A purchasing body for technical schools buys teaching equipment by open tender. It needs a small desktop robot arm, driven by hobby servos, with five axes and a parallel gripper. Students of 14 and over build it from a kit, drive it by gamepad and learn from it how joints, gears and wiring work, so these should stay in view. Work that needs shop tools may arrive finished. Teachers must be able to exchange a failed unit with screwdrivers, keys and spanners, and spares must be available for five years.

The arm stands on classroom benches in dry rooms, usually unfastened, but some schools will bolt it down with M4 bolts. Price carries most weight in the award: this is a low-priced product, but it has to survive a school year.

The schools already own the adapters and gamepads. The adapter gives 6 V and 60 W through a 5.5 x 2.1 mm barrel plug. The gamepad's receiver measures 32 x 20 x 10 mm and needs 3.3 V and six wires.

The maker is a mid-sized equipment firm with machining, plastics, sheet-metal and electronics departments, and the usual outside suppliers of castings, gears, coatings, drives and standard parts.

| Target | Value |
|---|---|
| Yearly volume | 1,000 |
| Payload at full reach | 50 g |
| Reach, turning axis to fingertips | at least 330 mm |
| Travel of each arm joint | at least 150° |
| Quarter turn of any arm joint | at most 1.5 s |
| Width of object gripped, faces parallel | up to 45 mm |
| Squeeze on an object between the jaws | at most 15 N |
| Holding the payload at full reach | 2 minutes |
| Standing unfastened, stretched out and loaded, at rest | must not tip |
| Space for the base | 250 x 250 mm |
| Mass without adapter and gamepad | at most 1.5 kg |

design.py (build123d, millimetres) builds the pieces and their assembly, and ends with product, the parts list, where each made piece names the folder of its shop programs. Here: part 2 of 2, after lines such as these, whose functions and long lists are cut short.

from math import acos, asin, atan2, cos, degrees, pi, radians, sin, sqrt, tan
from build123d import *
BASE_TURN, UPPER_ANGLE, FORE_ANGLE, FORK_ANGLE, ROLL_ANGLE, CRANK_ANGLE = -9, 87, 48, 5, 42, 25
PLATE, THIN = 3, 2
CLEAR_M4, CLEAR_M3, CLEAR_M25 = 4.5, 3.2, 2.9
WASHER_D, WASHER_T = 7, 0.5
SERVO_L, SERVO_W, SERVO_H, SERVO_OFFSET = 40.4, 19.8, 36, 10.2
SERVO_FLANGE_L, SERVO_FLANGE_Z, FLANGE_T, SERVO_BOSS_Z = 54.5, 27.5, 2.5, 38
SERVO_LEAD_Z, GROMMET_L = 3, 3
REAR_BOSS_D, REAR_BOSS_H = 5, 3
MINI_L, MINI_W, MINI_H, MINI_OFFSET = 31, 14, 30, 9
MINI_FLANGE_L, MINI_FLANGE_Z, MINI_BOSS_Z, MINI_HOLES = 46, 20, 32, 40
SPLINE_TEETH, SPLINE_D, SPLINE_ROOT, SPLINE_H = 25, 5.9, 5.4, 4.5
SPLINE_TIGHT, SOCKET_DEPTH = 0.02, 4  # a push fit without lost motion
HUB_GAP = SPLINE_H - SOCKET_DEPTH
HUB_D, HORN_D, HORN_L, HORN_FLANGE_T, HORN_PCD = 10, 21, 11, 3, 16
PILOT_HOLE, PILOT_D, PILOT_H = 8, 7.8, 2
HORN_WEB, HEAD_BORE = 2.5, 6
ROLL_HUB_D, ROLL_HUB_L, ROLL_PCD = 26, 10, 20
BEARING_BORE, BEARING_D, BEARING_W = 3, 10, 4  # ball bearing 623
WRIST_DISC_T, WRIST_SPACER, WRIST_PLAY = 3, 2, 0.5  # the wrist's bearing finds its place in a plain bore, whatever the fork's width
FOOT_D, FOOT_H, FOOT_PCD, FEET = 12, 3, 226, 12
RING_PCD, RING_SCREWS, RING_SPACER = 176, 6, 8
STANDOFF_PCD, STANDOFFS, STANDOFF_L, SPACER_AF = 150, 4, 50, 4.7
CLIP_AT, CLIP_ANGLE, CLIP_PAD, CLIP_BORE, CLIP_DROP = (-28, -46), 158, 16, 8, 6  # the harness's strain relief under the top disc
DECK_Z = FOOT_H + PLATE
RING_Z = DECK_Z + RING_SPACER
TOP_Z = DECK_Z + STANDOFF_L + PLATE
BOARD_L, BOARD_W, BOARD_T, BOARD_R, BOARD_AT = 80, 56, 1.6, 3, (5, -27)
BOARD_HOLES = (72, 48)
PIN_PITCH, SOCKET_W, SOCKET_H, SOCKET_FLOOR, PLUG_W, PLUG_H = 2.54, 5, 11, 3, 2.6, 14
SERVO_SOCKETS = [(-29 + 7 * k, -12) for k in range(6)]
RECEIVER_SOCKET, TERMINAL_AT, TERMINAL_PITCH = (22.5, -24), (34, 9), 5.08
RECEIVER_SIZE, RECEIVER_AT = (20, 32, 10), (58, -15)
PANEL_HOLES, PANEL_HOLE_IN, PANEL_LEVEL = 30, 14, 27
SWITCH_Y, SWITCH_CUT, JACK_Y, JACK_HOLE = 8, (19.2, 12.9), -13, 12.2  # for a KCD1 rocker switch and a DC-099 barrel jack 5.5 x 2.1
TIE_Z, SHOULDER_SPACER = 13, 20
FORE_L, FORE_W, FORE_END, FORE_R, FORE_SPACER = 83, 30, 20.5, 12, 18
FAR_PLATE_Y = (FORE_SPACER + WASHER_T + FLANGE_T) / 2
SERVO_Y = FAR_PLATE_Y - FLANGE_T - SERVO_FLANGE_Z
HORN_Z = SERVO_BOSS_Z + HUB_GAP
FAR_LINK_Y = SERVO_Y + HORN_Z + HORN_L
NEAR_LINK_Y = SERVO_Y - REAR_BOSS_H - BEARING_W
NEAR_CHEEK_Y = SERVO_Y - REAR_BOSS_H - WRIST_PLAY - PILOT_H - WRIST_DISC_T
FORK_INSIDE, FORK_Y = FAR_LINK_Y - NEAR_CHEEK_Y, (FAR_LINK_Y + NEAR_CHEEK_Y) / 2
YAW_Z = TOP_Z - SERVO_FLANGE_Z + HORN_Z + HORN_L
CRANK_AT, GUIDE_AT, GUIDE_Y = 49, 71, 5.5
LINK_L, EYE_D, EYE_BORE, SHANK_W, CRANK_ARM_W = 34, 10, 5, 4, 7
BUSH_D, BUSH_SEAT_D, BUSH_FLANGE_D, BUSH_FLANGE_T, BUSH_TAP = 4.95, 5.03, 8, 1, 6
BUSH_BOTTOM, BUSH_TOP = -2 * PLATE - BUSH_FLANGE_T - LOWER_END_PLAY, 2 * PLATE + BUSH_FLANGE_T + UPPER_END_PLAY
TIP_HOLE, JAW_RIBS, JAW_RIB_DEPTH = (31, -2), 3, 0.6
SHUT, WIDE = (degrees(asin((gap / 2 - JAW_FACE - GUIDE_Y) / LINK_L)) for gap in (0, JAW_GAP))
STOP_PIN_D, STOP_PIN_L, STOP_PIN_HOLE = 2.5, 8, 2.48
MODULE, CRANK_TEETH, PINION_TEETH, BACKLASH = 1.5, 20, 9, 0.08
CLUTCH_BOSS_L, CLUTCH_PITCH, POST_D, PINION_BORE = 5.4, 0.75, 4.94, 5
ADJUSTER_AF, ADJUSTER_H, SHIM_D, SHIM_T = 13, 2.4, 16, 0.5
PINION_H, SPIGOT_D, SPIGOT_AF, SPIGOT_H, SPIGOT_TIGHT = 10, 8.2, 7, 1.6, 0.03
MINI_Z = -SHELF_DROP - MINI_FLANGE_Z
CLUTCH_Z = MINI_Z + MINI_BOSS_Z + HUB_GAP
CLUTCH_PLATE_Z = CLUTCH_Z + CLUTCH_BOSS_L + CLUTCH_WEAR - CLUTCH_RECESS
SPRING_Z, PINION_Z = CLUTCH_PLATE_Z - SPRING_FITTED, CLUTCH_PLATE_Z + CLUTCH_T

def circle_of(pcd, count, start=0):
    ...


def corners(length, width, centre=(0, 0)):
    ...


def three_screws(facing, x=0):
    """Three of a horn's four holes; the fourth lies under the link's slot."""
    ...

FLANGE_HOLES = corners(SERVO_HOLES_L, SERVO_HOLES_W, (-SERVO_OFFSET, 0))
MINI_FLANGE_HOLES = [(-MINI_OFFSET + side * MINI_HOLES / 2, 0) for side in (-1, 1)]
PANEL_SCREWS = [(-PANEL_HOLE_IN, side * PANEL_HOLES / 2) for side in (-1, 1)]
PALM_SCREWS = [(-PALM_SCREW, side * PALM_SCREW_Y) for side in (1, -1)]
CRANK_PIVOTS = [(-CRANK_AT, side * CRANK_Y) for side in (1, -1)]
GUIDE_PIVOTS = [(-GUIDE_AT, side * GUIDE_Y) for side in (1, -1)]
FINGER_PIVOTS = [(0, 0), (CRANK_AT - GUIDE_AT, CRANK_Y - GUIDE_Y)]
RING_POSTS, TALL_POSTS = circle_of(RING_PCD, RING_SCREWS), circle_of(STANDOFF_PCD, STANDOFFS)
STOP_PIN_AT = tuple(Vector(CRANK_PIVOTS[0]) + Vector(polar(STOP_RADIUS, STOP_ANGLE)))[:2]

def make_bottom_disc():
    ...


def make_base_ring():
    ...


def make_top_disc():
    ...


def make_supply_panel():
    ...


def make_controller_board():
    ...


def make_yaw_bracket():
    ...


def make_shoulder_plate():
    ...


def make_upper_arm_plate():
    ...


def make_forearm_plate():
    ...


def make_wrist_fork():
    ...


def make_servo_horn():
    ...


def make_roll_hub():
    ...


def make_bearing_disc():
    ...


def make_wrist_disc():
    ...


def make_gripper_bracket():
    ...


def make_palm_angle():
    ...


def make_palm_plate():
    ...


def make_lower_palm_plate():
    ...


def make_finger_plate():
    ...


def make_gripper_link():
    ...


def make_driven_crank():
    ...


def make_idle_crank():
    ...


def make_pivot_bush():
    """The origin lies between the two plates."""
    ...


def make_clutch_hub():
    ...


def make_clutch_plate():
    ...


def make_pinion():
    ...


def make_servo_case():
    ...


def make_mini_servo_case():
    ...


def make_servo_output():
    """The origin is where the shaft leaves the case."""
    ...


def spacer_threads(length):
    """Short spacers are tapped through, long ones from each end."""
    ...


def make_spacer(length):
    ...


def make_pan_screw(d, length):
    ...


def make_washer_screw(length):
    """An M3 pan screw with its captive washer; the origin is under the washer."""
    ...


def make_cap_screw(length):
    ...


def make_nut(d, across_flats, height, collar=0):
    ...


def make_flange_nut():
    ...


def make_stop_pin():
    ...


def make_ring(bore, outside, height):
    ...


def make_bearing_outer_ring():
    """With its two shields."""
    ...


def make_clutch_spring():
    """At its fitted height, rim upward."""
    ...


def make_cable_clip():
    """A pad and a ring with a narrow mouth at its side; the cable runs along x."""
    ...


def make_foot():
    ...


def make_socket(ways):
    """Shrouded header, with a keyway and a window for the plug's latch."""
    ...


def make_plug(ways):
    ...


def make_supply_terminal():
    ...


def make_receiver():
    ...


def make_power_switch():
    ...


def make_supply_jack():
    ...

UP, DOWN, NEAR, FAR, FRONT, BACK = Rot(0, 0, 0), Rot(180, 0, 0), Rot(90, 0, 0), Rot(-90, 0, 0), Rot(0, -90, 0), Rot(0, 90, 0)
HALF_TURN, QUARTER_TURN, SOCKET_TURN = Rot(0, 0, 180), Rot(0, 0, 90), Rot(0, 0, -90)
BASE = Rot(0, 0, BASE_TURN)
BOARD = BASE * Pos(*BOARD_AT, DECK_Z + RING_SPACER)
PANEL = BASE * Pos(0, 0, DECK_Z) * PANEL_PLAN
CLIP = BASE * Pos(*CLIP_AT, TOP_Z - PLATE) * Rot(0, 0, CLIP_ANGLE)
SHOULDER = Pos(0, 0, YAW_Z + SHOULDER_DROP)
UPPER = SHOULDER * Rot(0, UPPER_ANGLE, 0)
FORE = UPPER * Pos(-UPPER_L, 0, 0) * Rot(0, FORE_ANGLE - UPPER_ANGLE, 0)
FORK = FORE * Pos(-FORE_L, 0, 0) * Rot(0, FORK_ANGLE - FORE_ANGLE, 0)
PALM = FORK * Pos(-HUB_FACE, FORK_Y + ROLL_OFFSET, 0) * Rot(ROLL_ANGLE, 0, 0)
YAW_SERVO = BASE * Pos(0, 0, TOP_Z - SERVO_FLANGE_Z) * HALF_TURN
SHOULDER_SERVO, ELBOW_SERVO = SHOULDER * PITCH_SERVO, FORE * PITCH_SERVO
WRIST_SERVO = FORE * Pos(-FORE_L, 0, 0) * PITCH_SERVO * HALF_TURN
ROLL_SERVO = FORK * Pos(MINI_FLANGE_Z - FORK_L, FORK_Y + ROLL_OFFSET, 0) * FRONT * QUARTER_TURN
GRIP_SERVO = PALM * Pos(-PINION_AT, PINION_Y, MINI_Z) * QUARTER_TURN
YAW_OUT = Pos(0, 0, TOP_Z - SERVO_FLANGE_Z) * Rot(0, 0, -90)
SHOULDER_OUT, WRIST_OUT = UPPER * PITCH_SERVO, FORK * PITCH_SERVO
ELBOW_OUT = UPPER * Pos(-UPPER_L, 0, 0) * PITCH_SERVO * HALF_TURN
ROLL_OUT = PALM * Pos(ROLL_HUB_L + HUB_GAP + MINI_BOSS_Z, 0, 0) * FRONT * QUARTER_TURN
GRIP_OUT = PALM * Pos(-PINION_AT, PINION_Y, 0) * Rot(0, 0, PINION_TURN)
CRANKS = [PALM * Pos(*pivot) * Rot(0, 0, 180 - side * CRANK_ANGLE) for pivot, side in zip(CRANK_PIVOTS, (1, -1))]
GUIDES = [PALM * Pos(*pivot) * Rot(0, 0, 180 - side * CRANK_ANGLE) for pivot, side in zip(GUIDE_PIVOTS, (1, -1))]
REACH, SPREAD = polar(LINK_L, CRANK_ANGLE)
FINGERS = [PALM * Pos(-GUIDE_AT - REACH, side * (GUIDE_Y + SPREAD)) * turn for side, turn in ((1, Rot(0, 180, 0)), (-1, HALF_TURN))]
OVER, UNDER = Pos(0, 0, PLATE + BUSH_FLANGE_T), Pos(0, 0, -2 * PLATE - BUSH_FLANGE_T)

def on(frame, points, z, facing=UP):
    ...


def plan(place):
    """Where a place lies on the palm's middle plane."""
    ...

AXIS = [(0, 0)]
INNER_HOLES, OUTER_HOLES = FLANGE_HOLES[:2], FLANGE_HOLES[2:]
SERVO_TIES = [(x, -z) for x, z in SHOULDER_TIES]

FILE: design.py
FLANGE_TOP, UNDER_FLANGE = SERVO_FLANGE_Z + FLANGE_T, SERVO_FLANGE_Z - WASHER_T
ROLL_SCREWS = circle_of(ROLL_PCD, 2, 90)
SOCKET_PLACES = on(BOARD, SERVO_SOCKETS, BOARD_T, SOCKET_TURN)

SEATS = {
    "feet": ("Rubber foot", "base", on(BASE, circle_of(FOOT_PCD, FEET, 180 / FEET), FOOT_H)),
    "ring spacers": ("Spacer M3x8", "base", on(BASE, RING_POSTS, DECK_Z)),
    "board spacers": ("Spacer M3x8", "base", on(BOARD, corners(*BOARD_HOLES), -RING_SPACER)),
    "standoffs": ("Spacer M3x50", "base", [BASE * Rot(0, 0, 360 * k / STANDOFFS) * Pos(STANDOFF_PCD / 2, 0, DECK_Z) for k in range(STANDOFFS)]),
    "ring spacer screws": ("Screw M3x6", "base", on(BASE, RING_POSTS, FOOT_H, DOWN)),
    "board spacer screws": ("Screw M3x6", "base", on(BASE, corners(*BOARD_HOLES, BOARD_AT), FOOT_H, DOWN)),
    "standoff screws": ("Screw M3x8", "base", on(BASE, TALL_POSTS, FOOT_H, DOWN)),
    "panel screws": ("Screw M3x8", "base", on(PANEL, PANEL_SCREWS, -PLATE, DOWN)),
    "panel nuts": ("Nut M3", "base", on(PANEL, PANEL_SCREWS, THIN)),
    "servo sockets": ("Servo socket", "base", SOCKET_PLACES),
    "servo plugs": ("Servo plug", "base", [place * Pos(0, 0, SOCKET_FLOOR) for place in SOCKET_PLACES]),
    "board screws": ("Screw M3x6", "base", on(BOARD, corners(*BOARD_HOLES), BOARD_T)),
    "ring screws": ("Screw M3x6", "base", on(BASE, RING_POSTS, RING_Z + PLATE)),
    "top screws": ("Screw M3x8", "base", on(BASE, TALL_POSTS, TOP_Z)),
    "yaw servo washers": ("Washer M3", "base", on(YAW_SERVO, FLANGE_HOLES, FLANGE_TOP)),
    "yaw servo screws": ("Screw M3x12", "base", on(YAW_SERVO, FLANGE_HOLES, FLANGE_TOP + WASHER_T)),
    "yaw servo nuts": ("Lock nut M3", "base", on(YAW_SERVO, FLANGE_HOLES, SERVO_FLANGE_Z - PLATE, DOWN)),
    "shoulder servo washers": ("Washer M3", "turret", on(SHOULDER_SERVO, FLANGE_HOLES, SERVO_FLANGE_Z, DOWN)),
    "shoulder servo screws": ("Screw M3x12", "turret", on(SHOULDER_SERVO, FLANGE_HOLES, UNDER_FLANGE, DOWN)),
    "shoulder servo nuts": ("Lock nut M3", "turret", on(SHOULDER_SERVO, FLANGE_HOLES, FLANGE_TOP + PLATE)),
    "shoulder spacers": ("Spacer M3x20", "turret", on(SHOULDER_SERVO, SERVO_TIES, FLANGE_TOP, DOWN)),
    "shoulder spacer screws": ("Screw M3x8", "turret", on(SHOULDER_SERVO, SERVO_TIES, FLANGE_TOP + PLATE)),
    "shoulder plate screws": ("Screw M3x8", "turret", on(SHOULDER_SERVO, SERVO_TIES, FLANGE_TOP - SHOULDER_SPACER - PLATE, DOWN)),
    "roll servo screws": ("Screw M2.5x8", "fork", on(ROLL_SERVO, MINI_FLANGE_HOLES, MINI_FLANGE_Z + FLANGE_T)),
    "roll servo nuts": ("Nut M2.5", "fork", on(ROLL_SERVO, MINI_FLANGE_HOLES, MINI_FLANGE_Z - PLATE, DOWN)),
    "roll centre screw": ("Screw M3x8", "palm", on(ROLL_OUT, AXIS, MINI_BOSS_Z + SPLINE_H + HORN_WEB)),
    "roll hub screws": ("Cap screw M3x14", "palm", on(ROLL_OUT, ROLL_SCREWS, MINI_BOSS_Z + HUB_GAP + ROLL_HUB_L - HORN_FLANGE_T, DOWN)),
    "roll hub nuts": ("Lock nut M3", "palm", on(ROLL_OUT, ROLL_SCREWS, MINI_BOSS_Z + HUB_GAP + ROLL_HUB_L + PLATE + THIN, QUARTER_TURN)),
    "grip servo screws": ("Screw M2.5x8", "palm", on(GRIP_SERVO, MINI_FLANGE_HOLES, MINI_FLANGE_Z - PLATE, DOWN)),
    "grip servo nuts": ("Nut M2.5", "palm", on(GRIP_SERVO, MINI_FLANGE_HOLES, MINI_FLANGE_Z + FLANGE_T)),
    "palm screws": ("Screw M3x16", "palm", on(PALM, PALM_SCREWS, -PLATE - THIN, DOWN)),
    "palm nuts": ("Lock nut M3", "palm", on(PALM, PALM_SCREWS, PLATE + THIN)),
    "clutch screw": ("Washer screw M3x20", "pinion", on(GRIP_OUT, AXIS, PINION_Z + PINION_H)),
}
for joint, servo in (("elbow", ELBOW_SERVO), ("wrist", WRIST_SERVO)):
    SEATS[f"{joint} servo washers"] = ("Washer M3", "forearm", on(servo, FLANGE_HOLES, SERVO_FLANGE_Z, DOWN))
    SEATS[f"{joint} servo screws"] = ("Screw M3x12", "forearm", on(servo, INNER_HOLES, UNDER_FLANGE, DOWN))
    SEATS[f"{joint} servo nuts"] = ("Lock nut M3", "forearm", on(servo, INNER_HOLES, FLANGE_TOP + PLATE))
    SEATS[f"{joint} spacers"] = ("Spacer M3x18", "forearm", on(servo, OUTER_HOLES, UNDER_FLANGE, DOWN))
    SEATS[f"{joint} spacer screws"] = ("Screw M3x12", "forearm", on(servo, OUTER_HOLES, FLANGE_TOP + PLATE))
    SEATS[f"{joint} plate screws"] = ("Screw M3x8", "forearm", on(servo, OUTER_HOLES, UNDER_FLANGE - FORE_SPACER - PLATE, DOWN))
for joint, out, body in (("yaw", YAW_OUT, "turret"), ("shoulder", SHOULDER_OUT, "upper arm"), ("elbow", ELBOW_OUT, "upper arm"), ("wrist", WRIST_OUT, "fork")):
    SEATS[f"{joint} output"] = ("Shoulder servo output" if joint == "shoulder" else "Servo output", body, on(out, AXIS, SERVO_BOSS_Z))
    SEATS[f"{joint} horn"] = ("Servo horn", body, on(out, AXIS, HORN_Z))
    SEATS[f"{joint} centre screw"] = ("Screw M3x8", body, on(out, AXIS, HORN_Z + SOCKET_DEPTH + HORN_WEB))
    SEATS[f"{joint} horn screws"] = ("Screw M2.5x6", body, on(out, three_screws(0), HORN_Z + HORN_L + PLATE))
# At shoulder and elbow the disc's lip and the upper arm's plate shut the bearing in; at the wrist it goes in last, through the fork's cheek
for joint, out, body, carrier in (("shoulder", SHOULDER_OUT, "idle plate", "turret"), ("elbow", ELBOW_OUT, "idle plate", "forearm"), ("wrist", WRIST_OUT, "fork", "forearm")):
    wrist = joint == "wrist"
    face, bearing = (NEAR_CHEEK_Y if wrist else NEAR_LINK_Y) - SERVO_Y, -REAR_BOSS_H - BEARING_W - (WRIST_SPACER if wrist else 0)
    SEATS[f"{joint} disc"] = ("Wrist disc", body, on(out, AXIS, face + WRIST_DISC_T, DOWN)) if wrist else ("Bearing disc", body, on(out, AXIS, face))
    SEATS[f"{joint} outer ring"] = ("Bearing outer ring", body, on(out, AXIS, bearing))
    SEATS[f"{joint} inner ring"] = ("Bearing inner ring", carrier, on(out, AXIS, bearing))
    SEATS[f"{joint} pivot screw"] = ("Cap screw M3x12" if wrist else "Cap screw M3x10", carrier, on(out, AXIS, bearing, DOWN))
    SEATS[f"{joint} disc screws"] = ("Screw M2.5x6" if wrist else "Screw M2.5x8", body, on(out, three_screws(0), face - PLATE, DOWN))
SEATS["wrist bearing spacer"] = ("Bearing spacer", "forearm", on(WRIST_OUT, AXIS, -REAR_BOSS_H - WRIST_SPACER))
CARRIERS = {"palm": CRANK_PIVOTS + GUIDE_PIVOTS}
for body, finger in zip(("far finger", "near finger"), FINGERS):
    CARRIERS[body] = [plan(finger * Pos(*pivot)) for pivot in FINGER_PIVOTS]
    SEATS[f"{body} tip screw"] = ("Screw M3x10", body, on(PALM, [plan(finger * Pos(*TIP_HOLE))], -PLATE, DOWN))
    SEATS[f"{body} tip nut"] = ("Nut M3", body, on(PALM, [plan(finger * Pos(*TIP_HOLE))], PLATE))
for body, pivots in CARRIERS.items():
    SEATS[f"{body} bushes"] = ("Pivot bush", body, on(PALM, pivots, 0))
    SEATS[f"{body} thrust washers"] = ("Washer M5", body, on(PALM, pivots, PLATE))
    SEATS[f"{body} pivot screws"] = ("Washer screw M3x22", body, on(PALM, pivots, BUSH_BOTTOM, DOWN))
    SEATS[f"{body} pivot nuts"] = ("Flange nut M3", body, on(PALM, pivots, BUSH_TOP))


def placed(piece, shape):
    return [place * shape for name, _, places in SEATS.values() if name == piece for place in places]


def copies(*seats):
    """The names of the copies at those seats."""
    names, counts = {}, {}
    for seat, (piece, _, places) in SEATS.items():
        first = counts.get(piece, 0)
        names[seat] = [f"{piece}-{first + k + 1}" for k in range(len(places))]
        counts[piece] = first + len(places)
    return [name for seat in seats for name in names[seat]]


def way(frame, x, y, z):
    return list((frame * Pos(x, y, z)).position - frame.position)


def spot(frame, x=0, y=0, z=0):
    return list((frame * Pos(x, y, z)).position)


def put(names, frame, direction, travel=40):
    return {"put": names if isinstance(names, list) else [names], "from": way(frame, *direction), "travel": travel}


def fit(*seats, travel=25):
    """One step of the order for each seat."""
    return [put(copies(seat), SEATS[seat][2][0], (0, 0, 1), travel) for seat in seats]


def group(name, first, *steps):
    return {"group": name, "steps": [{"put": [first]}, *steps]}


X, Y, Z, MINUS_X, MINUS_Y, MINUS_Z = (1, 0, 0), (0, 1, 0), (0, 0, 1), (-1, 0, 0), (0, -1, 0), (0, 0, -1)



CORE_D, RIBBON_D, SUPPLY_WIRE_D, THIN_WRAP_D, WRAP_D = 1.2, 1.1, 2, 6, 8  # cores of 24, 26 and 18 AWG
LEAD_COLOURS, RIBBON_COLOURS = ("orange", "red", "brown"), ("blue", "green", "yellow", "orange", "red", "brown")
PLUG_TOP = BOARD_T + SOCKET_FLOOR + PLUG_H


def stations(body, frame, *points):
    return [(body, (frame * Pos(*point)).position) for point in points]


ARCH = (stations("palm", PALM, (-37, 29, -34), (-46, 33, -22)) + stations("fork", FORK, (-104, 46, 37), (-90, 45, 40), (-77, 45, 33), (-69, 45, 20), (-61, 46, 5)))
ALONG_FORK = stations("fork", FORK, (-46, 44, -8), (-22, 42, -12))
ALONG_FOREARM = stations("forearm", FORE, (-66, 39, 3), (-52, 27, 12), (-34, 23, 11), (-22, 22, -4))
SHOULDER_LOOP = stations("turret", SHOULDER, (-20, 19, 50), (-23, 17, 35), (-34, 15, 32), (-46, 15, 31), (-56, 14, 21), (-60, 8, 14), (-52, 0, 16), (-45, -3, 9), (-47, -2, -5))
INTO_BASE = stations("base", BASE, (-55, -1, 72), (-59, -3, 56), (-62, -18, 36))
SPARE_COIL = (stations("base", BASE, (-59, -44, 25), (-48, -63, 22), (-30, -73, 22), (-12, -67, 22), (-6, -59, 35))
              + stations("base", CLIP, (-12, 0, -CLIP_DROP - 0.5), (0, 0, -CLIP_DROP), (12, 0, -CLIP_DROP - 0.5))
              + stations("base", BASE, (-51, -49, 34), (-42, -64, 31), (-28, -66, 31), (-19, -60, 35)))
TRUNK = ARCH + ALONG_FORK + ALONG_FOREARM + SHOULDER_LOOP + INTO_BASE + SPARE_COIL

# Each lead from the yaw servo to the gripper's: its own way, the station at which it joins the trunk, and its layer there
SERVO_EXIT = Pos(SERVO_L / 2 - SERVO_OFFSET + GROMMET_L, 0, SERVO_LEAD_Z)
MINI_EXIT = Pos(MINI_L / 2 - MINI_OFFSET, 0, SERVO_LEAD_Z)
LEADS = [
    ("base", YAW_SERVO * SERVO_EXIT, stations("base", BASE, (-21, -6, 36), (-22, -22, 39)), None, 0),
    ("turret", SHOULDER_SERVO * SERVO_EXIT, stations("turret", SHOULDER, (20, -16.5, 1), (24, -11, 7), (20, -5, 17), (10, -1, 18), (-3, 2, 15), (-17, 5, 14), (-28, 2, 17), (-38, -1, 19)), SHOULDER_LOOP[7], -2),
    ("forearm", ELBOW_SERVO * SERVO_EXIT, stations("forearm", FORE, (20, -17, 0), (25, -11, -7), (16, -3, -20), (-2, 6, -21)), SHOULDER_LOOP[0], 2),
    ("forearm", WRIST_SERVO * SERVO_EXIT, stations("forearm", FORE, (-103, -17, 0), (-109, -10, 0))
     + stations("fork", FORK, (-23, 5, 16), (-30, 14, 15), (-37, 22, 9), (-37, 31, 4), (-42, 38, 8), (-52, 38, 11), (-61, 37, 7), (-57, 39, -3)), ALONG_FORK[0], 1),
    ("fork", ROLL_SERVO * MINI_EXIT, stations("fork", FORK, (-36, 21, 0), (-36, 31, -1), (-41, 41, 4), (-51, 42, 8), (-58, 42, 2)), ALONG_FORK[0], -1),
    ("palm", GRIP_SERVO * MINI_EXIT, stations("palm", PALM, (-30, 23, -43)), ARCH[0], 0),
]


def headings(path, first=None, last=None):
    """The direction of a cable at each station."""
    steps = [(b - a).normalized() for (_, a), (_, b) in zip(path, path[1:])]
    return [Vector(first or steps[0]), *((a + b).normalized() for a, b in zip(steps, steps[1:])), Vector(last or steps[-1])]


def cable(d, finish, path, ways):
    return {"d": d, "finish": finish, "through": [[body, list(point), list(heading)] for (body, point), heading in zip(path, ways)]}


def flat_lead(d, colours, start, path, plug, layer=0, anchor=1):
    """Cores side by side from start, which they leave along its x, down into the plug's pins; in the trunk they lie in their layer."""
    ways = headings(path, way(start, *X), way(plug, *MINUS_Z))
    across = {anchor: ways[anchor].cross(Vector(Z)).normalized()}
    for k in [*range(anchor + 1, len(path)), *range(anchor - 1, -1, -1)]:
        beside = across[k - 1 if k > anchor else k + 1]
        across[k] = (beside - ways[k] * beside.dot(ways[k])).normalized()
    across[0] = max((Vector(way(start, 0, side, 0)) for side in (1, -1)), key=across[0].dot)
    across[len(path) - 1] = Vector(way(plug, PIN_PITCH / d, 0, 0))
    return [cable(d, f"{colour} plastic", [(body, point + (across[k] * (n - (len(colours) - 1) / 2) + ways[k].cross(across[k]) * layer * ((body, point) in TRUNK)) * d)
                                           for k, (body, point) in enumerate(path)], ways) for n, colour in enumerate(colours)]


def servo_lead(body, start, own, joins, layer, socket):
    path = stations(body, start, (0, 0, 0)) + own + (TRUNK[TRUNK.index(joins):] if joins else [])
    anchor = len(path) - 2
    path += stations("base", BOARD * Pos(*socket, PLUG_TOP), *([(-3, -7, 9)] if joins else []), (0, 0, 0))
    return flat_lead(CORE_D, LEAD_COLOURS, start, path, BOARD * Pos(*socket) * SOCKET_TURN, layer, anchor)


def sleeve(d, finish, first, last):
    part = slice(TRUNK.index(first), TRUNK.index(last) + 1)
    return cable(d, finish, TRUNK[part], headings(TRUNK)[part])


def supply_wire(colour, path, last):
    return cable(SUPPLY_WIRE_D, f"{colour} plastic", path, headings(path, way(PANEL, *MINUS_X), last))


RECEIVER_EXIT = BASE * Pos(*RECEIVER_AT, DECK_Z + RECEIVER_SIZE[2] / 2) * Rot(0, 0, -90) * Pos(RECEIVER_SIZE[1] / 2, 0)
RIBBON = (stations("base", RECEIVER_EXIT, (0, 0, 0)) + stations("base", BASE, (60, -40, 17), (60, -50, 27), (55, -62, 31), (46, -66, 32), (36, -63, 36), (29, -57, 42))
          + stations("base", BOARD, (*RECEIVER_SOCKET, PLUG_TOP)))
JACK_LUGS, SWITCH_LUGS = (stations("base", PANEL, *((x, y + side * pitch, PANEL_LEVEL) for side in (-1, 1))) for x, y, pitch in ((-17, JACK_Y, 2.5), (-17, SWITCH_Y, 3.5)))
TERMINALS = stations("base", BOARD * Pos(*TERMINAL_AT, BOARD_T), *((1, side * TERMINAL_PITCH / 2, 5) for side in (-1, 1)))
WRAP = "translucent white plastic"
CABLES = [
    *(core for lead, socket in zip(LEADS, SERVO_SOCKETS) for core in servo_lead(*lead, socket)),
    *flat_lead(RIBBON_D, RIBBON_COLOURS, RECEIVER_EXIT, RIBBON, BOARD),
    supply_wire("red", [JACK_LUGS[1], *stations("base", PANEL, (-22, -10.8, PANEL_LEVEL), (-28, -8.5, PANEL_LEVEL), (-30.5, -3, PANEL_LEVEL), (-28, 2.5, PANEL_LEVEL), (-22, 4.8, PANEL_LEVEL)), SWITCH_LUGS[0]], way(PANEL, *X)),
    supply_wire("red", [SWITCH_LUGS[1], *stations("base", BASE, (22, 28, 24), (42, 12, 23), (55, -4, 22), (51, -13.5, 21)), TERMINALS[1]], way(BASE, *MINUS_X)),
    supply_wire("black", [JACK_LUGS[0], *stations("base", BASE, (44, 24, 35), (48, 15, 39), (59, 11, 41), (68, 1, 37), (65, -13, 28), (54, -20.5, 21)), TERMINALS[0]], way(BASE, *MINUS_X)),
    sleeve(THIN_WRAP_D, WRAP, ARCH[0], ALONG_FORK[0]),
    *(sleeve(WRAP_D, WRAP, *ends) for ends in ((ALONG_FORK[0], SHOULDER_LOOP[1]), SHOULDER_LOOP[2:4], (SHOULDER_LOOP[4], SHOULDER_LOOP[6]), (INTO_BASE[0], SPARE_COIL[1]), (SPARE_COIL[2], SPARE_COIL[-2]))),
    *(sleeve(WRAP_D, "black plastic", *ends) for ends in (SHOULDER_LOOP[3:5], SHOULDER_LOOP[7:9])),
]

if __name__ == "__main__":
    servo, mini_servo, output = make_servo_case(), make_mini_servo_case(), make_servo_output()
    upper_arm_plate, forearm_plate, palm_angle = make_upper_arm_plate(), make_forearm_plate(), make_palm_angle()
    finger_plate, link = make_finger_plate(), make_gripper_link()
    assembly = Compound(children=[
        BASE * Pos(0, 0, FOOT_H) * make_bottom_disc(),  # Bottom disc-1
        BASE * Pos(0, 0, RING_Z) * make_base_ring(),  # Base ring-1
        BASE * Pos(0, 0, TOP_Z - PLATE) * make_top_disc(),  # Top disc-1
        PANEL * make_supply_panel(),  # Supply panel-1
        PANEL * Pos(0, SWITCH_Y, PANEL_LEVEL) * BACK * QUARTER_TURN * make_power_switch(),  # Power switch-1
        PANEL * Pos(0, JACK_Y, PANEL_LEVEL) * BACK * QUARTER_TURN * make_supply_jack(),  # Supply jack-1
        PANEL * Pos(-THIN, JACK_Y, PANEL_LEVEL) * FRONT * QUARTER_TURN * make_nut(12, 14, 2.5),  # Jack nut-1
        BOARD * make_controller_board(),  # Controller board-1
        BOARD * Pos(*TERMINAL_AT, BOARD_T) * make_supply_terminal(),  # Supply terminal-1
        BOARD * Pos(*RECEIVER_SOCKET, BOARD_T) * make_socket(6),  # Receiver socket-1
        BOARD * Pos(*RECEIVER_SOCKET, BOARD_T + SOCKET_FLOOR) * make_plug(6),  # Receiver plug-1
        BASE * Pos(*RECEIVER_AT, DECK_Z) * make_receiver(),  # Gamepad receiver-1
        CLIP * make_cable_clip(),  # Cable clip-1
        YAW_SERVO * servo,  # Servo case-1
        Pos(0, 0, YAW_Z) * make_yaw_bracket(),  # Yaw bracket-1
        SHOULDER_SERVO * servo,  # Shoulder servo case-1
        SHOULDER * Pos(0, FAR_PLATE_Y - SHOULDER_SPACER, 0) * NEAR * make_shoulder_plate(),  # Shoulder plate-1
        UPPER * Pos(0, FAR_LINK_Y, 0) * FAR * upper_arm_plate,  # Upper arm plate-1
        UPPER * Pos(0, NEAR_LINK_Y, 0) * NEAR * upper_arm_plate,  # Upper arm plate-2
        FORE * Pos(0, FAR_PLATE_Y, 0) * FAR * forearm_plate,  # Forearm plate-1
        FORE * Pos(0, -FAR_PLATE_Y, 0) * NEAR * forearm_plate,  # Forearm plate-2
        ELBOW_SERVO * servo,  # Servo case-2
        WRIST_SERVO * servo,  # Servo case-3
        FORK * Pos(0, FORK_Y, 0) * make_wrist_fork(),  # Wrist fork-1
        ROLL_SERVO * mini_servo,  # Mini servo case-1
        ROLL_OUT * Pos(0, 0, MINI_BOSS_Z) * output,  # Mini servo output-1
        ROLL_OUT * Pos(0, 0, MINI_BOSS_Z + HUB_GAP) * make_roll_hub(),  # Roll hub-1
        PALM * make_gripper_bracket(),  # Gripper bracket-1
        PALM * Pos(-PLATE, 0, PLATE) * palm_angle,  # Palm angle-1
        PALM * Pos(-PLATE, 0, -PLATE) * DOWN * palm_angle,  # Palm angle-2
        PALM * make_palm_plate(),  # Palm plate-1
        PALM * Pos(0, 0, -PLATE) * make_lower_palm_plate(),  # Lower palm plate-1
        PALM * Pos(*STOP_PIN_AT, -STOP_PIN_L) * make_stop_pin(),  # Stop pin-1
        GRIP_SERVO * mini_servo,  # Mini servo case-2
        GRIP_OUT * Pos(0, 0, MINI_Z + MINI_BOSS_Z) * output,  # Mini servo output-2
        GRIP_OUT * Pos(0, 0, CLUTCH_Z) * make_clutch_hub(),  # Clutch hub-1
        GRIP_OUT * Pos(0, 0, SPRING_Z - SHIM_T - ADJUSTER_H) * make_nut(HUB_D, ADJUSTER_AF, ADJUSTER_H),  # Clutch nut-1
        GRIP_OUT * Pos(0, 0, SPRING_Z - SHIM_T) * make_ring(HUB_D + 0.1, SHIM_D, SHIM_T),  # Clutch shim-1
        GRIP_OUT * Pos(0, 0, SPRING_Z) * make_clutch_spring(),  # Clutch spring-1
        GRIP_OUT * Pos(0, 0, CLUTCH_PLATE_Z) * make_clutch_plate(),  # Clutch plate-1
        GRIP_OUT * Pos(0, 0, PINION_Z) * make_pinion(),  # Pinion-1
        CRANKS[0] * UNDER * make_driven_crank(),  # Driven crank-1
        CRANKS[1] * UNDER * make_idle_crank(),  # Idle crank-1
        GUIDES[0] * UNDER * link,  # Gripper link-1
        GUIDES[1] * UNDER * link,  # Gripper link-2
        GUIDES[0] * DOWN * UNDER * link,  # Gripper link-3
        GUIDES[1] * DOWN * UNDER * link,  # Gripper link-4
        CRANKS[0] * DOWN * UNDER * link,  # Gripper link-5
        CRANKS[1] * DOWN * UNDER * link,  # Gripper link-6
        FINGERS[0] * finger_plate,  # Finger plate-1
        FINGERS[0] * Pos(0, 0, -PLATE) * finger_plate,  # Finger plate-2
        FINGERS[1] * Pos(0, 0, -PLATE) * finger_plate,  # Finger plate-3
        FINGERS[1] * finger_plate,  # Finger plate-4
        *placed("Servo output", output),  # Servo output
        *placed("Shoulder servo output", output),  # Shoulder servo output
        *placed("Servo horn", make_servo_horn()),  # Servo horn
        *placed("Bearing disc", make_bearing_disc()),  # Bearing disc
        *placed("Wrist disc", make_wrist_disc()),  # Wrist disc
        *placed("Bearing spacer", make_ring(CLEAR_M3, REAR_BOSS_D, WRIST_SPACER)),  # Bearing spacer
        *placed("Bearing outer ring", make_bearing_outer_ring()),  # Bearing outer ring
        *placed("Bearing inner ring", make_ring(BEARING_BORE, 5.2, BEARING_W)),  # Bearing inner ring
        *placed("Pivot bush", make_pivot_bush()),  # Pivot bush
        *placed("Servo socket", make_socket(3)),  # Servo socket
        *placed("Servo plug", make_plug(3)),  # Servo plug
        *placed("Rubber foot", make_foot()),  # Rubber foot
        *placed("Spacer M3x8", make_spacer(RING_SPACER)),  # Spacer M3x8
        *placed("Spacer M3x18", make_spacer(FORE_SPACER)),  # Spacer M3x18
        *placed("Spacer M3x20", make_spacer(SHOULDER_SPACER)),  # Spacer M3x20
        *placed("Spacer M3x50", make_spacer(STANDOFF_L)),  # Spacer M3x50
        *placed("Screw M2.5x6", make_pan_screw(2.5, 6)),  # Screw M2.5x6
        *placed("Screw M2.5x8", make_pan_screw(2.5, 8)),  # Screw M2.5x8
        *placed("Screw M3x6", make_pan_screw(3, 6)),  # Screw M3x6
        *placed("Screw M3x8", make_pan_screw(3, 8)),  # Screw M3x8
        *placed("Screw M3x10", make_pan_screw(3, 10)),  # Screw M3x10
        *placed("Screw M3x12", make_pan_screw(3, 12)),  # Screw M3x12
        *placed("Screw M3x16", make_pan_screw(3, 16)),  # Screw M3x16
        *placed("Washer screw M3x20", make_washer_screw(20)),  # Washer screw M3x20
        *placed("Washer screw M3x22", make_washer_screw(22)),  # Washer screw M3x22
        *placed("Cap screw M3x10", make_cap_screw(10)),  # Cap screw M3x10
        *placed("Cap screw M3x12", make_cap_screw(12)),  # Cap screw M3x12
        *placed("Cap screw M3x14", make_cap_screw(14)),  # Cap screw M3x14
        *placed("Nut M2.5", make_nut(2.5, 5, 2)),  # Nut M2.5
        *placed("Nut M3", make_nut(3, 5.5, 2.4)),  # Nut M3
        *placed("Lock nut M3", make_nut(3, 5.5, 2.4, 1.6)),  # Lock nut M3
        *placed("Flange nut M3", make_flange_nut()),  # Flange nut M3
        *placed("Washer M3", make_ring(CLEAR_M3, WASHER_D, WASHER_T)),  # Washer M3
        *placed("Washer M5", make_ring(5.3, EYE_D, BUSH_FLANGE_T)),  # Washer M5
    ])

    def made(name, material, finish):
        return {name: {"folder": name.lower().replace(" ", "_"), "material": material, "finish": finish}}

    def tapped(d, pitch, start, end):
        return {"male": False, "d": d, "pitch": pitch, "from": list(start), "to": list(end)}

    def threaded(d, pitch, start, end):
        return {**tapped(d, pitch, start, end), "male": True}

    SHEET, BAR, ANODISED = "aluminium 5052-H32", "aluminium 6061-T6", "aluminium"
    SERVO = "standard metal-gear servo with rear pivot boss, 4.8 to 6 V, 1.18 N m, 25T spline"
    SHOULDER_UNIT = "standard high-torque metal-gear servo with rear pivot boss, 4.8 to 6 V, 1.96 N m, 25T spline"
    MINI_SERVO = "mini metal-gear servo, 4.8 to 6 V, 0.3 N m, 25T spline"
    OUTPUT = {"finish": "brass", "material": "brass", "grams": 2, "threads": [tapped(3, 0.5, (0, 0, SPLINE_H), (0, 0, SPLINE_H - 8))]}
    BLACK, PLATED = {"finish": "black plastic", "material": "PA6"}, {"finish": "zinc steel", "material": "bolt steel 23MnB4"}
    REAR_THREAD = [tapped(3, 0.5, (0, 0, -REAR_BOSS_H), (0, 0, 8 - REAR_BOSS_H))]

    pieces = {}
    for name in ("Bottom disc", "Base ring", "Top disc", "Supply panel", "Yaw bracket", "Shoulder plate", "Upper arm plate", "Forearm plate", "Wrist fork",
                 "Wrist disc", "Gripper bracket", "Palm angle", "Palm plate", "Lower palm plate", "Finger plate", "Gripper link", "Driven crank", "Idle crank"):
        pieces |= made(name, SHEET, ANODISED)
    for name in ("Servo horn", "Roll hub", "Bearing disc"):
        pieces |= made(name, BAR, ANODISED)
    for name in ("Pivot bush", "Clutch plate"):
        pieces |= made(name, "brass C360", "brass")
    pieces |= made("Clutch hub", "free-cutting steel 11SMnPb30", "nickel") | made("Pinion", "brass C360", "nickel") | made("Controller board", "FR4", "green")
    pieces["Clutch hub"]["threads"] = [threaded(HUB_D, CLUTCH_PITCH, (0, 0, 0), (0, 0, CLUTCH_BOSS_L))]
    pieces |= {
        "Servo case": {"bought": SERVO, **BLACK, "grams": 46, "threads": REAR_THREAD},
        "Servo output": {"bought": SERVO, **OUTPUT},
        "Shoulder servo case": {"bought": SHOULDER_UNIT, **BLACK, "grams": 58, "threads": REAR_THREAD},
        "Shoulder servo output": {"bought": SHOULDER_UNIT, **OUTPUT},
        "Mini servo case": {"bought": MINI_SERVO, **BLACK, "grams": 18},
        "Mini servo output": {"bought": MINI_SERVO, **OUTPUT},
        "Bearing outer ring": {"bought": "BEARING 623"},
        "Bearing inner ring": {"bought": "BEARING 623"},
        "Bearing spacer": {"bought": f"plain brass spacer {CLEAR_M3} x {REAR_BOSS_D} x {WRIST_SPACER}", "finish": "brass", "material": "brass", "grams": 0.2},
        "Power switch": {"bought": "snap-in rocker switch 21 x 15, 10 A", **BLACK, "grams": 4},
        "Supply jack": {"bought": "panel DC socket DC-099, 5.5 x 2.1, 10 A", "finish": "nickel", "material": "brass", "grams": 6, "threads": [threaded(12, 1, (0, 0, 0), (0, 0, -10))]},
        "Jack nut": {"bought": "panel nut M12 x 1, 14 across flats", "finish": "nickel", "material": "brass", "grams": 1.2, "threads": [tapped(12, 1, (0, 0, 0), (0, 0, 2.5))]},
        "Supply terminal": {"bought": "screw terminal, 2 ways, 5.08 pitch, 17 A", "finish": "green plastic", "material": "PA6", "grams": 3},
        "Servo socket": {"bought": "shrouded header, 3 ways, 2.54 pitch, 3 A", **BLACK, "grams": 0.6},
        "Servo plug": {"bought": "keyed latching crimp plug, 3 ways, 2.54 pitch, 3 A", **BLACK, "grams": 0.5},
        "Receiver socket": {"bought": "shrouded header, 6 ways, 2.54 pitch", **BLACK, "grams": 1},
        "Receiver plug": {"bought": "keyed latching crimp plug, 6 ways, 2.54 pitch", **BLACK, "grams": 1},
        "Gamepad receiver": {"bought": "2.4 GHz gamepad receiver, 3.3 V 0.1 W, self-adhesive", "finish": "black plastic", "material": "ABS", "grams": 8},
        "Rubber foot": {"bought": f"FOOT {FOOT_D}x{FOOT_H}"},
        "Nut M2.5": {"bought": "ISO4032 M2.5"},
        "Nut M3": {"bought": "ISO4032 M3"},
        "Lock nut M3": {"bought": "ISO10511 M3"},
        "Flange nut M3": {"bought": "nylon-insert lock nut M3 with a 7 mm flange", **PLATED, "grams": 0.6, "threads": [tapped(3, 0.5, (0, 0, 0), (0, 0, 4 + WASHER_T))]},
        "Washer M3": {"bought": "ISO7089 M3"},
        "Washer M5": {"bought": "ISO7089 M5"},
        "Stop pin": {"bought": f"ISO2338 {STOP_PIN_D}x{STOP_PIN_L}"},
        "Clutch spring": {"bought": "disc spring DIN 2093 C20, 20 x 10.2 x 0.5, 1.15 free", "finish": "blackened steel", "material": "spring steel", "grams": 0.9},
        "Clutch shim": {"bought": "shim ring DIN 988, 10 x 16 x 0.5", "finish": "steel", "material": "spring steel", "grams": 0.5},
        "Clutch nut": {"bought": "panel nut M10 x 0.75, 13 across flats", "finish": "nickel", "material": "brass", "grams": 1.3, "threads": [tapped(HUB_D, CLUTCH_PITCH, (0, 0, 0), (0, 0, ADJUSTER_H))]},
        "Cable clip": {"bought": f"self-adhesive cable clip for {CLIP_BORE} mm", "finish": "white plastic", "material": "PA6", "grams": 1},
        **{f"Screw {size}": {"bought": f"ISO7045 {size}"} for size in ("M2.5x6", "M2.5x8", "M3x6", "M3x8", "M3x10", "M3x12", "M3x16")},

        **{f"Washer screw M3x{length}": {"bought": f"pan head screw M3 x {length} with captive washer, ISO 10644", **PLATED, "grams": grams,
                                         "threads": [threaded(3, 0.5, (0, 0, 0), (0, 0, WASHER_T - length))]} for length, grams in ((20, 1.4), (22, 1.5))},
        **{f"Cap screw {size}": {"bought": f"ISO4762 {size}", "finish": "zinc steel"} for size in ("M3x10", "M3x12", "M3x14")},
        **{f"Spacer M3x{length}": {"bought": f"brass hexagon spacer M3 x {length}, female", "finish": "brass", "material": "brass", "grams": grams,
                                   "threads": [tapped(3, 0.5, (0, 0, start), (0, 0, end)) for start, end in spacer_threads(length)]}
           for length, grams in ((RING_SPACER, 0.9), (FORE_SPACER, 2), (SHOULDER_SPACER, 2.2), (STANDOFF_L, 7))},
    }

    bodies = {
        "base": ["Bottom disc-1"],
        "turret": ["Yaw bracket-1", "Shoulder plate-1", "Shoulder servo case-1"],
        "upper arm": ["Upper arm plate-1"], "idle plate": ["Upper arm plate-2"],
        "forearm": ["Forearm plate-1", "Forearm plate-2", "Servo case-2", "Servo case-3"],
        "fork": ["Wrist fork-1", "Mini servo case-1"],
        "palm": ["Gripper bracket-1", "Roll hub-1", "Mini servo output-1", "Palm angle-1", "Palm angle-2", "Palm plate-1", "Lower palm plate-1", "Stop pin-1", "Mini servo case-2"],
        "pinion": ["Pinion-1", "Clutch plate-1", "Clutch spring-1", "Clutch shim-1", "Clutch nut-1", "Clutch hub-1", "Mini servo output-2"],
        "far crank": ["Driven crank-1"], "near crank": ["Idle crank-1"],
        "far finger": ["Finger plate-1", "Finger plate-2"], "near finger": ["Finger plate-3", "Finger plate-4"],
        "far lower guide": ["Gripper link-1"], "near lower guide": ["Gripper link-2"],
        "far upper guide": ["Gripper link-3"], "near upper guide": ["Gripper link-4"],
        "far upper link": ["Gripper link-5"], "near upper link": ["Gripper link-6"],
    }
    for seat, (_, body, _) in SEATS.items():
        bodies[body] += copies(seat)

    def hinge(name, carrier, body, place, **more):
        return {"name": name, "type": "hinge", "on": carrier, "moves": body, "at": spot(place), "axis": way(place, *Z), **more}

    # The gripper's servo runs OVERRUN further than the jaws, which takes up the play on a thin part. What the clutch slips on a part,
    # it slips back against the stop pin at the next full opening, so the jaws keep their zero.
    GRIP_SHUT, GRIP_WIDE = ((angle - CRANK_ANGLE) * CRANK_TEETH / PINION_TEETH for angle in (SHUT, WIDE))
    OVERRUN = 10
    IDLER, LINK_END, MID_PLATE = Pos(0, 0, -REAR_BOSS_H - BEARING_W / 2), Pos(LINK_L, 0), Pos(0, 0, PLATE / 2)
    joints = [
        hinge("yaw", "base", "turret", YAW_OUT * Pos(0, 0, SERVO_BOSS_Z), range=[BASE_TURN - 90, BASE_TURN + 90]),
        hinge("shoulder", "turret", "upper arm", SHOULDER * FAR, range=[-UPPER_ANGLE, 180 - UPPER_ANGLE]),
        hinge("elbow", "upper arm", "forearm", FORE * FAR, range=[UPPER_ANGLE - FORE_ANGLE - 90, UPPER_ANGLE - FORE_ANGLE + 90]),
        hinge("wrist", "forearm", "fork", FORK * FAR, range=[FORE_ANGLE - FORK_ANGLE - 90, FORE_ANGLE - FORK_ANGLE + 90]),
        hinge("roll", "fork", "palm", PALM * Pos(ROLL_HUB_L + HUB_GAP, 0, 0) * BACK, range=[-ROLL_ANGLE - 90, 90 - ROLL_ANGLE]),
        hinge("grip", "palm", "pinion", GRIP_OUT * Pos(0, 0, MINI_Z + MINI_BOSS_Z), range=[GRIP_SHUT - OVERRUN, GRIP_WIDE]),
        hinge("idle plate", "turret", "idle plate", SHOULDER_OUT * IDLER),
    ]
    loops = [{"between": ["idle plate", "forearm"], "at": spot(ELBOW_OUT * IDLER), "axis": list(Y)}]
    for side, crank, guide in zip(("far", "near"), CRANKS, GUIDES):
        joints.append(hinge(f"{side} crank", "palm", f"{side} crank", crank * UNDER * MID_PLATE))
        joints.append(hinge(f"{side} finger", f"{side} crank", f"{side} finger", crank * UNDER * MID_PLATE * LINK_END))
        for name, place in ((f"{side} lower guide", guide * UNDER), (f"{side} upper guide", guide * OVER), (f"{side} upper link", crank * OVER)):
            joints.append(hinge(name, "palm", name, place * MID_PLATE))
            loops.append({"between": [name, f"{side} finger"], "at": spot(place * MID_PLATE * LINK_END), "axis": way(PALM, *Z)})

    def idle_pivot(joint):
        """A bearing set into its disc, aside."""
        return group(f"{joint} idler", *copies(f"{joint} disc"), put(copies(f"{joint} outer ring", f"{joint} inner ring"), SEATS[f"{joint} disc"][2][0], MINUS_Z, 10))

    # The lower and the upper plate on each set of bushes
    PAIRS = {"palm": ("Lower palm plate-1", "Palm plate-1"), "far finger": ("Finger plate-1", "Finger plate-2"), "near finger": ("Finger plate-3", "Finger plate-4")}

    def pressed_pair(body):
        """The bushes are pressed through the lower plate, and the upper plate over them."""
        return PAIRS[body][0], put(copies(f"{body} bushes"), PALM, MINUS_Z), put(PAIRS[body][1], PALM, Z)

    def finger(body):
        return group(body, *pressed_pair(body), *fit(f"{body} tip screw", f"{body} tip nut")), put(f"@{body}", PALM, Z), *fit(f"{body} pivot screws")

    # Screws that end in metal without a lock nut take thread locker, and so does the clutch's nut.
    # The wrist's disc is tightened once its bearing has centred it, and the gripper's servo once it has been slid to set the mesh.
    lower_hub_nut, upper_hub_nut = copies("roll hub nuts")
    STUD_CLEAR = 8.3
    order = [
        {"put": ["Bottom disc-1"]},
        *fit("board spacers", "board spacer screws", "ring spacers", "ring spacer screws", "standoffs", "standoff screws"),
        put(copies("feet"), UP, MINUS_Z),
        put("Base ring-1", UP, Z, 60), *fit("ring screws"),
        group("panel", "Supply panel-1", put(["Power switch-1", "Supply jack-1"], PANEL, X), put("Jack nut-1", PANEL, MINUS_X)),
        put("@panel", UP, Z, 60), *fit("panel screws", "panel nuts", travel=10),
        group("board", "Controller board-1", put(["Supply terminal-1", "Receiver socket-1", *copies("servo sockets")], UP, Z)),
        put("@board", UP, Z, 60), *fit("board screws"),
        put("Gamepad receiver-1", UP, Z, 60),
        put("Receiver plug-1", UP, Z),
        group("top", "Top disc-1", put(["Servo case-1", *copies("yaw output")], UP, Z), *fit("yaw servo washers", "yaw servo screws", "yaw servo nuts"), put("Cable clip-1", UP, MINUS_Z)),
        put("@top", UP, Z), *fit("top screws", "yaw horn", "yaw centre screw"),
        put("Yaw bracket-1", UP, Z), *fit("yaw horn screws"),
        put(["Shoulder servo case-1", *copies("shoulder output")], UP, MINUS_Y),
        *fit("shoulder servo washers", "shoulder servo screws", "shoulder servo nuts", "shoulder spacers", "shoulder spacer screws"),
        put("Shoulder plate-1", UP, MINUS_Y), *fit("shoulder plate screws", "shoulder horn", "shoulder centre screw"),
        idle_pivot("shoulder"), put("@shoulder idler", UP, MINUS_Y), *fit("shoulder pivot screw"),
        put("Upper arm plate-1", UP, Y), *fit("shoulder horn screws"),
        idle_pivot("elbow"),
        group("forearm", "Forearm plate-1",
              put(["Servo case-2", *copies("elbow output")], UP, MINUS_Y), put(["Servo case-3", *copies("wrist output")], UP, MINUS_Y),
              *fit(*(f"{joint} {seat}" for joint in ("elbow", "wrist") for seat in ("servo washers", "servo screws", "servo nuts", "spacers", "spacer screws"))),
              put("Forearm plate-2", UP, MINUS_Y), *fit("elbow plate screws", "wrist plate screws", "elbow horn", "elbow centre screw", "wrist horn", "wrist centre screw"),
              put("@elbow idler", UP, MINUS_Y), *fit("elbow pivot screw")),
        put("@forearm", UP, MINUS_Y, 70), *fit("elbow horn screws"),
        put("Upper arm plate-2", UP, MINUS_Y), *fit("shoulder disc screws", "elbow disc screws"),
        group("fork", "Wrist fork-1", put(["Mini servo case-1", "Mini servo output-1"], FORK, MINUS_X), *fit("roll servo screws", "roll servo nuts"),
              put(copies("wrist disc"), FORK, Y, 10), *fit("wrist disc screws")),
        {"put": ["@fork"], "path": [way(FORK, 0, PILOT_H + WRIST_PLAY / 2, 0), way(FORK, -50, 0, 0)]}, *fit("wrist horn screws"),
        group("wrist idler", *copies("wrist pivot screw"), put(copies("wrist outer ring", "wrist inner ring"), FORK, Y, 15), put(copies("wrist bearing spacer"), FORK, Y, 15)),
        put("@wrist idler", FORK, MINUS_Y),
        group("mount", "Roll hub-1", *fit("roll hub screws"), put("Gripper bracket-1", PALM, MINUS_X), put("Palm angle-2", PALM, MINUS_X), put(lower_hub_nut, PALM, MINUS_X)),
        put("@mount", PALM, MINUS_X), *fit("roll centre screw", travel=45),
        group("pinion", "Clutch plate-1", put("Pinion-1", PALM, Z)),
        {"group": "grip servo", "steps": [{"put": ["Mini servo case-2", "Mini servo output-2"]}, *(put(f"Clutch {part}-1", PALM, Z) for part in ("hub", "nut", "shim", "spring")),
                                          put("@pinion", PALM, Z), *fit("clutch screw")]},
        put("@grip servo", PALM, MINUS_X), *fit("grip servo screws"), put(copies("grip servo nuts")[0], PALM, Z, 10),
        {"put": copies("grip servo nuts")[1:], "path": [way(PALM, 0, 0, 3), way(PALM, 0, 15, 0)]},
        group("hand", *pressed_pair("palm"), put("Stop pin-1", PALM, MINUS_Z),
              put("Driven crank-1", PALM, MINUS_Z), put("Idle crank-1", PALM, MINUS_Z), put(["Gripper link-1", "Gripper link-2"], PALM, MINUS_Z), *fit("palm pivot screws"),
              *finger("far finger"), *finger("near finger"), *fit(*(f"{body} thrust washers" for body in CARRIERS)),
              put([f"Gripper link-{k}" for k in range(3, 7)], PALM, Z), *fit(*(f"{body} pivot nuts" for body in CARRIERS))),
        put("@hand", PALM, Z),
        {"put": ["Palm angle-1"], "path": [way(PALM, -STUD_CLEAR, 0, 0), way(PALM, 0, 0, 20)]}, put(upper_hub_nut, PALM, MINUS_X, 10), *fit("palm screws", travel=45), *fit("palm nuts"),
        {"put": copies("servo plugs"), "path": [way(BASE, 0, 0, SOCKET_H - 1), way(BASE, -70, -70, 0)]},
    ]

    STRONG, LARGE, SMALL = ({"rated": rated, "peak": peak, "speed": speed, "brake": False} for rated, peak, speed in ((1.17, 1.96, 270), (0.7, 1.18, 270), (0.18, 0.3, 300)))
    PAYLOAD_KG = 0.05

    product = {
        "name": "Six-servo desktop robot arm",
        "yearly": 1000,
        "pieces": pieces,
        "bodies": bodies,
        "joins": [
            *([foot, "Bottom disc-1", "glue"] for foot in copies("feet")),
            ["Gamepad receiver-1", "Bottom disc-1", "glue"],
            ["Cable clip-1", "Top disc-1", "glue"],
            ["Power switch-1", "Supply panel-1", "snap"],
            *([part, "Controller board-1", "solder"] for part in ("Supply terminal-1", "Receiver socket-1", *copies("servo sockets"))),
            *([plug, socket, "snap"] for plug, socket in zip(["Receiver plug-1", *copies("servo plugs")], ["Receiver socket-1", *copies("servo sockets")])),
            *([*copies(f"{joint} outer ring", f"{joint} disc"), "glue"] for joint in ("shoulder", "elbow", "wrist")),  # retaining compound
            *([*copies(f"{joint} output", f"{joint} horn"), "press"] for joint in ("yaw", "shoulder", "elbow", "wrist")),
            ["Mini servo output-1", "Roll hub-1", "press"],
            ["Mini servo output-2", "Clutch hub-1", "press"],
            ["Pinion-1", "Clutch plate-1", "press"],
            ["Stop pin-1", "Lower palm plate-1", "press"],
            *([bush, plate, "press"] for body, plates in PAIRS.items() for bush in copies(f"{body} bushes") for plate in plates),
        ],
        # Four pressed bushes dowel the palm's two plates: the plates are clamped together, reamed through both, and stay a pair
        "tolerances": {"together": [["Palm plate", "Lower palm plate"]]},
        "joints": joints,
        "loops": loops,
        "couples": [
            {"follows": "far crank", "drive": "grip", "ratio": -PINION_TEETH / CRANK_TEETH, "between": ["Driven crank-1", "Pinion-1"]},
            {"follows": "near crank", "drive": "far crank", "ratio": -1, "between": ["Idle crank-1", "Driven crank-1"]},
        ],
        "stops": [
            {"joint": "grip", "at": GRIP_SHUT, "between": ["Finger plate-1", "Finger plate-3"]},
            {"joint": "grip", "at": GRIP_WIDE, "between": ["Driven crank-1", "Stop pin-1"]},
        ],
        "drives": [
            {"joint": "yaw", "by": ["Servo case-1", "Servo output-1"], **LARGE},
            {"joint": "shoulder", "by": ["Shoulder servo case-1", "Shoulder servo output-1"], **STRONG},
            *({"joint": joint, "by": [f"Servo case-{k}", f"Servo output-{k}"], **LARGE} for k, joint in enumerate(("elbow", "wrist"), 2)),
            *({"joint": joint, "by": [f"Mini servo case-{k}", f"Mini servo output-{k}"], **SMALL} for k, joint in enumerate(("roll", "grip"), 1)),
        ],
        "tools": [{"on": "Palm plate-1", "at": spot(PALM, -GUIDE_AT - REACH - TIP_HOLE[0]), "payload_kg": PAYLOAD_KG}],
        # Supply: an outside adapter of 6 V, 10 A feeds the jack, and the rocker switch, which is the stop, lies in its live core.
        # Behind terminal J1 lie the 10 A fuse F1, in case a larger source is plugged in, and transistor Q1, which blocks a reversed one.
        # Servo rail: 6 V, with 1000 uF across it; about 5.6 V when all six servos stall. Logic rail: 3.3 V, 0.1 A from regulator U2.
        # Each servo holds its own driver and potentiometer, and has a lead of ground (brown), 6 V (red) and pulse (orange):
        #   yaw J2 (PD5), elbow J4 (PD7), wrist J5 (PB0): 2 A each at stall; shoulder J3 (PD6): 2.2 A; roll J6 (PB1), grip J7 (PB2): 0.8 A each.
        # Each lead has a resettable fuse, F2 to F7, which trips within the 3 A of its plug: those of the large servos hold 1.5 A, the others 0.75 A.
        # Behind it lies a cut-out, U3 to U8, which opens the lead when its current stays near stall; limit and delay are to be set by test.
        # The gamepad's receiver takes 3.3 V, ground, clock, select, command and data (PC0 to PC3) by a six-core ribbon from J8. There are no brakes or fans.
        "cables": CABLES,
        "order": order,
        "show": [
            {"move": {"yaw": 35, "roll": -ROLL_ANGLE, "grip": GRIP_WIDE}, "seconds": 1},
            {"move": {"shoulder": -38, "elbow": -28, "wrist": 25}, "seconds": 1.2},
            {"move": {"grip": -15}, "seconds": 0.5},
            {"move": {"shoulder": 5, "elbow": 0, "wrist": 0}, "seconds": 1},
            {"move": {"yaw": -60, "roll": 45}, "seconds": 1.2},
            {"move": {"shoulder": -38, "elbow": -28, "wrist": 25, "roll": -ROLL_ANGLE}, "seconds": 1},
            {"move": {"grip": GRIP_WIDE}, "seconds": 0.5},
            {"move": {"yaw": 0, "shoulder": 0, "elbow": 0, "wrist": 0, "roll": 0, "grip": 0}, "seconds": 1.2},
        ],
        "spec": {"grams": 1180, "volts": 6, "watts": 60},
    }
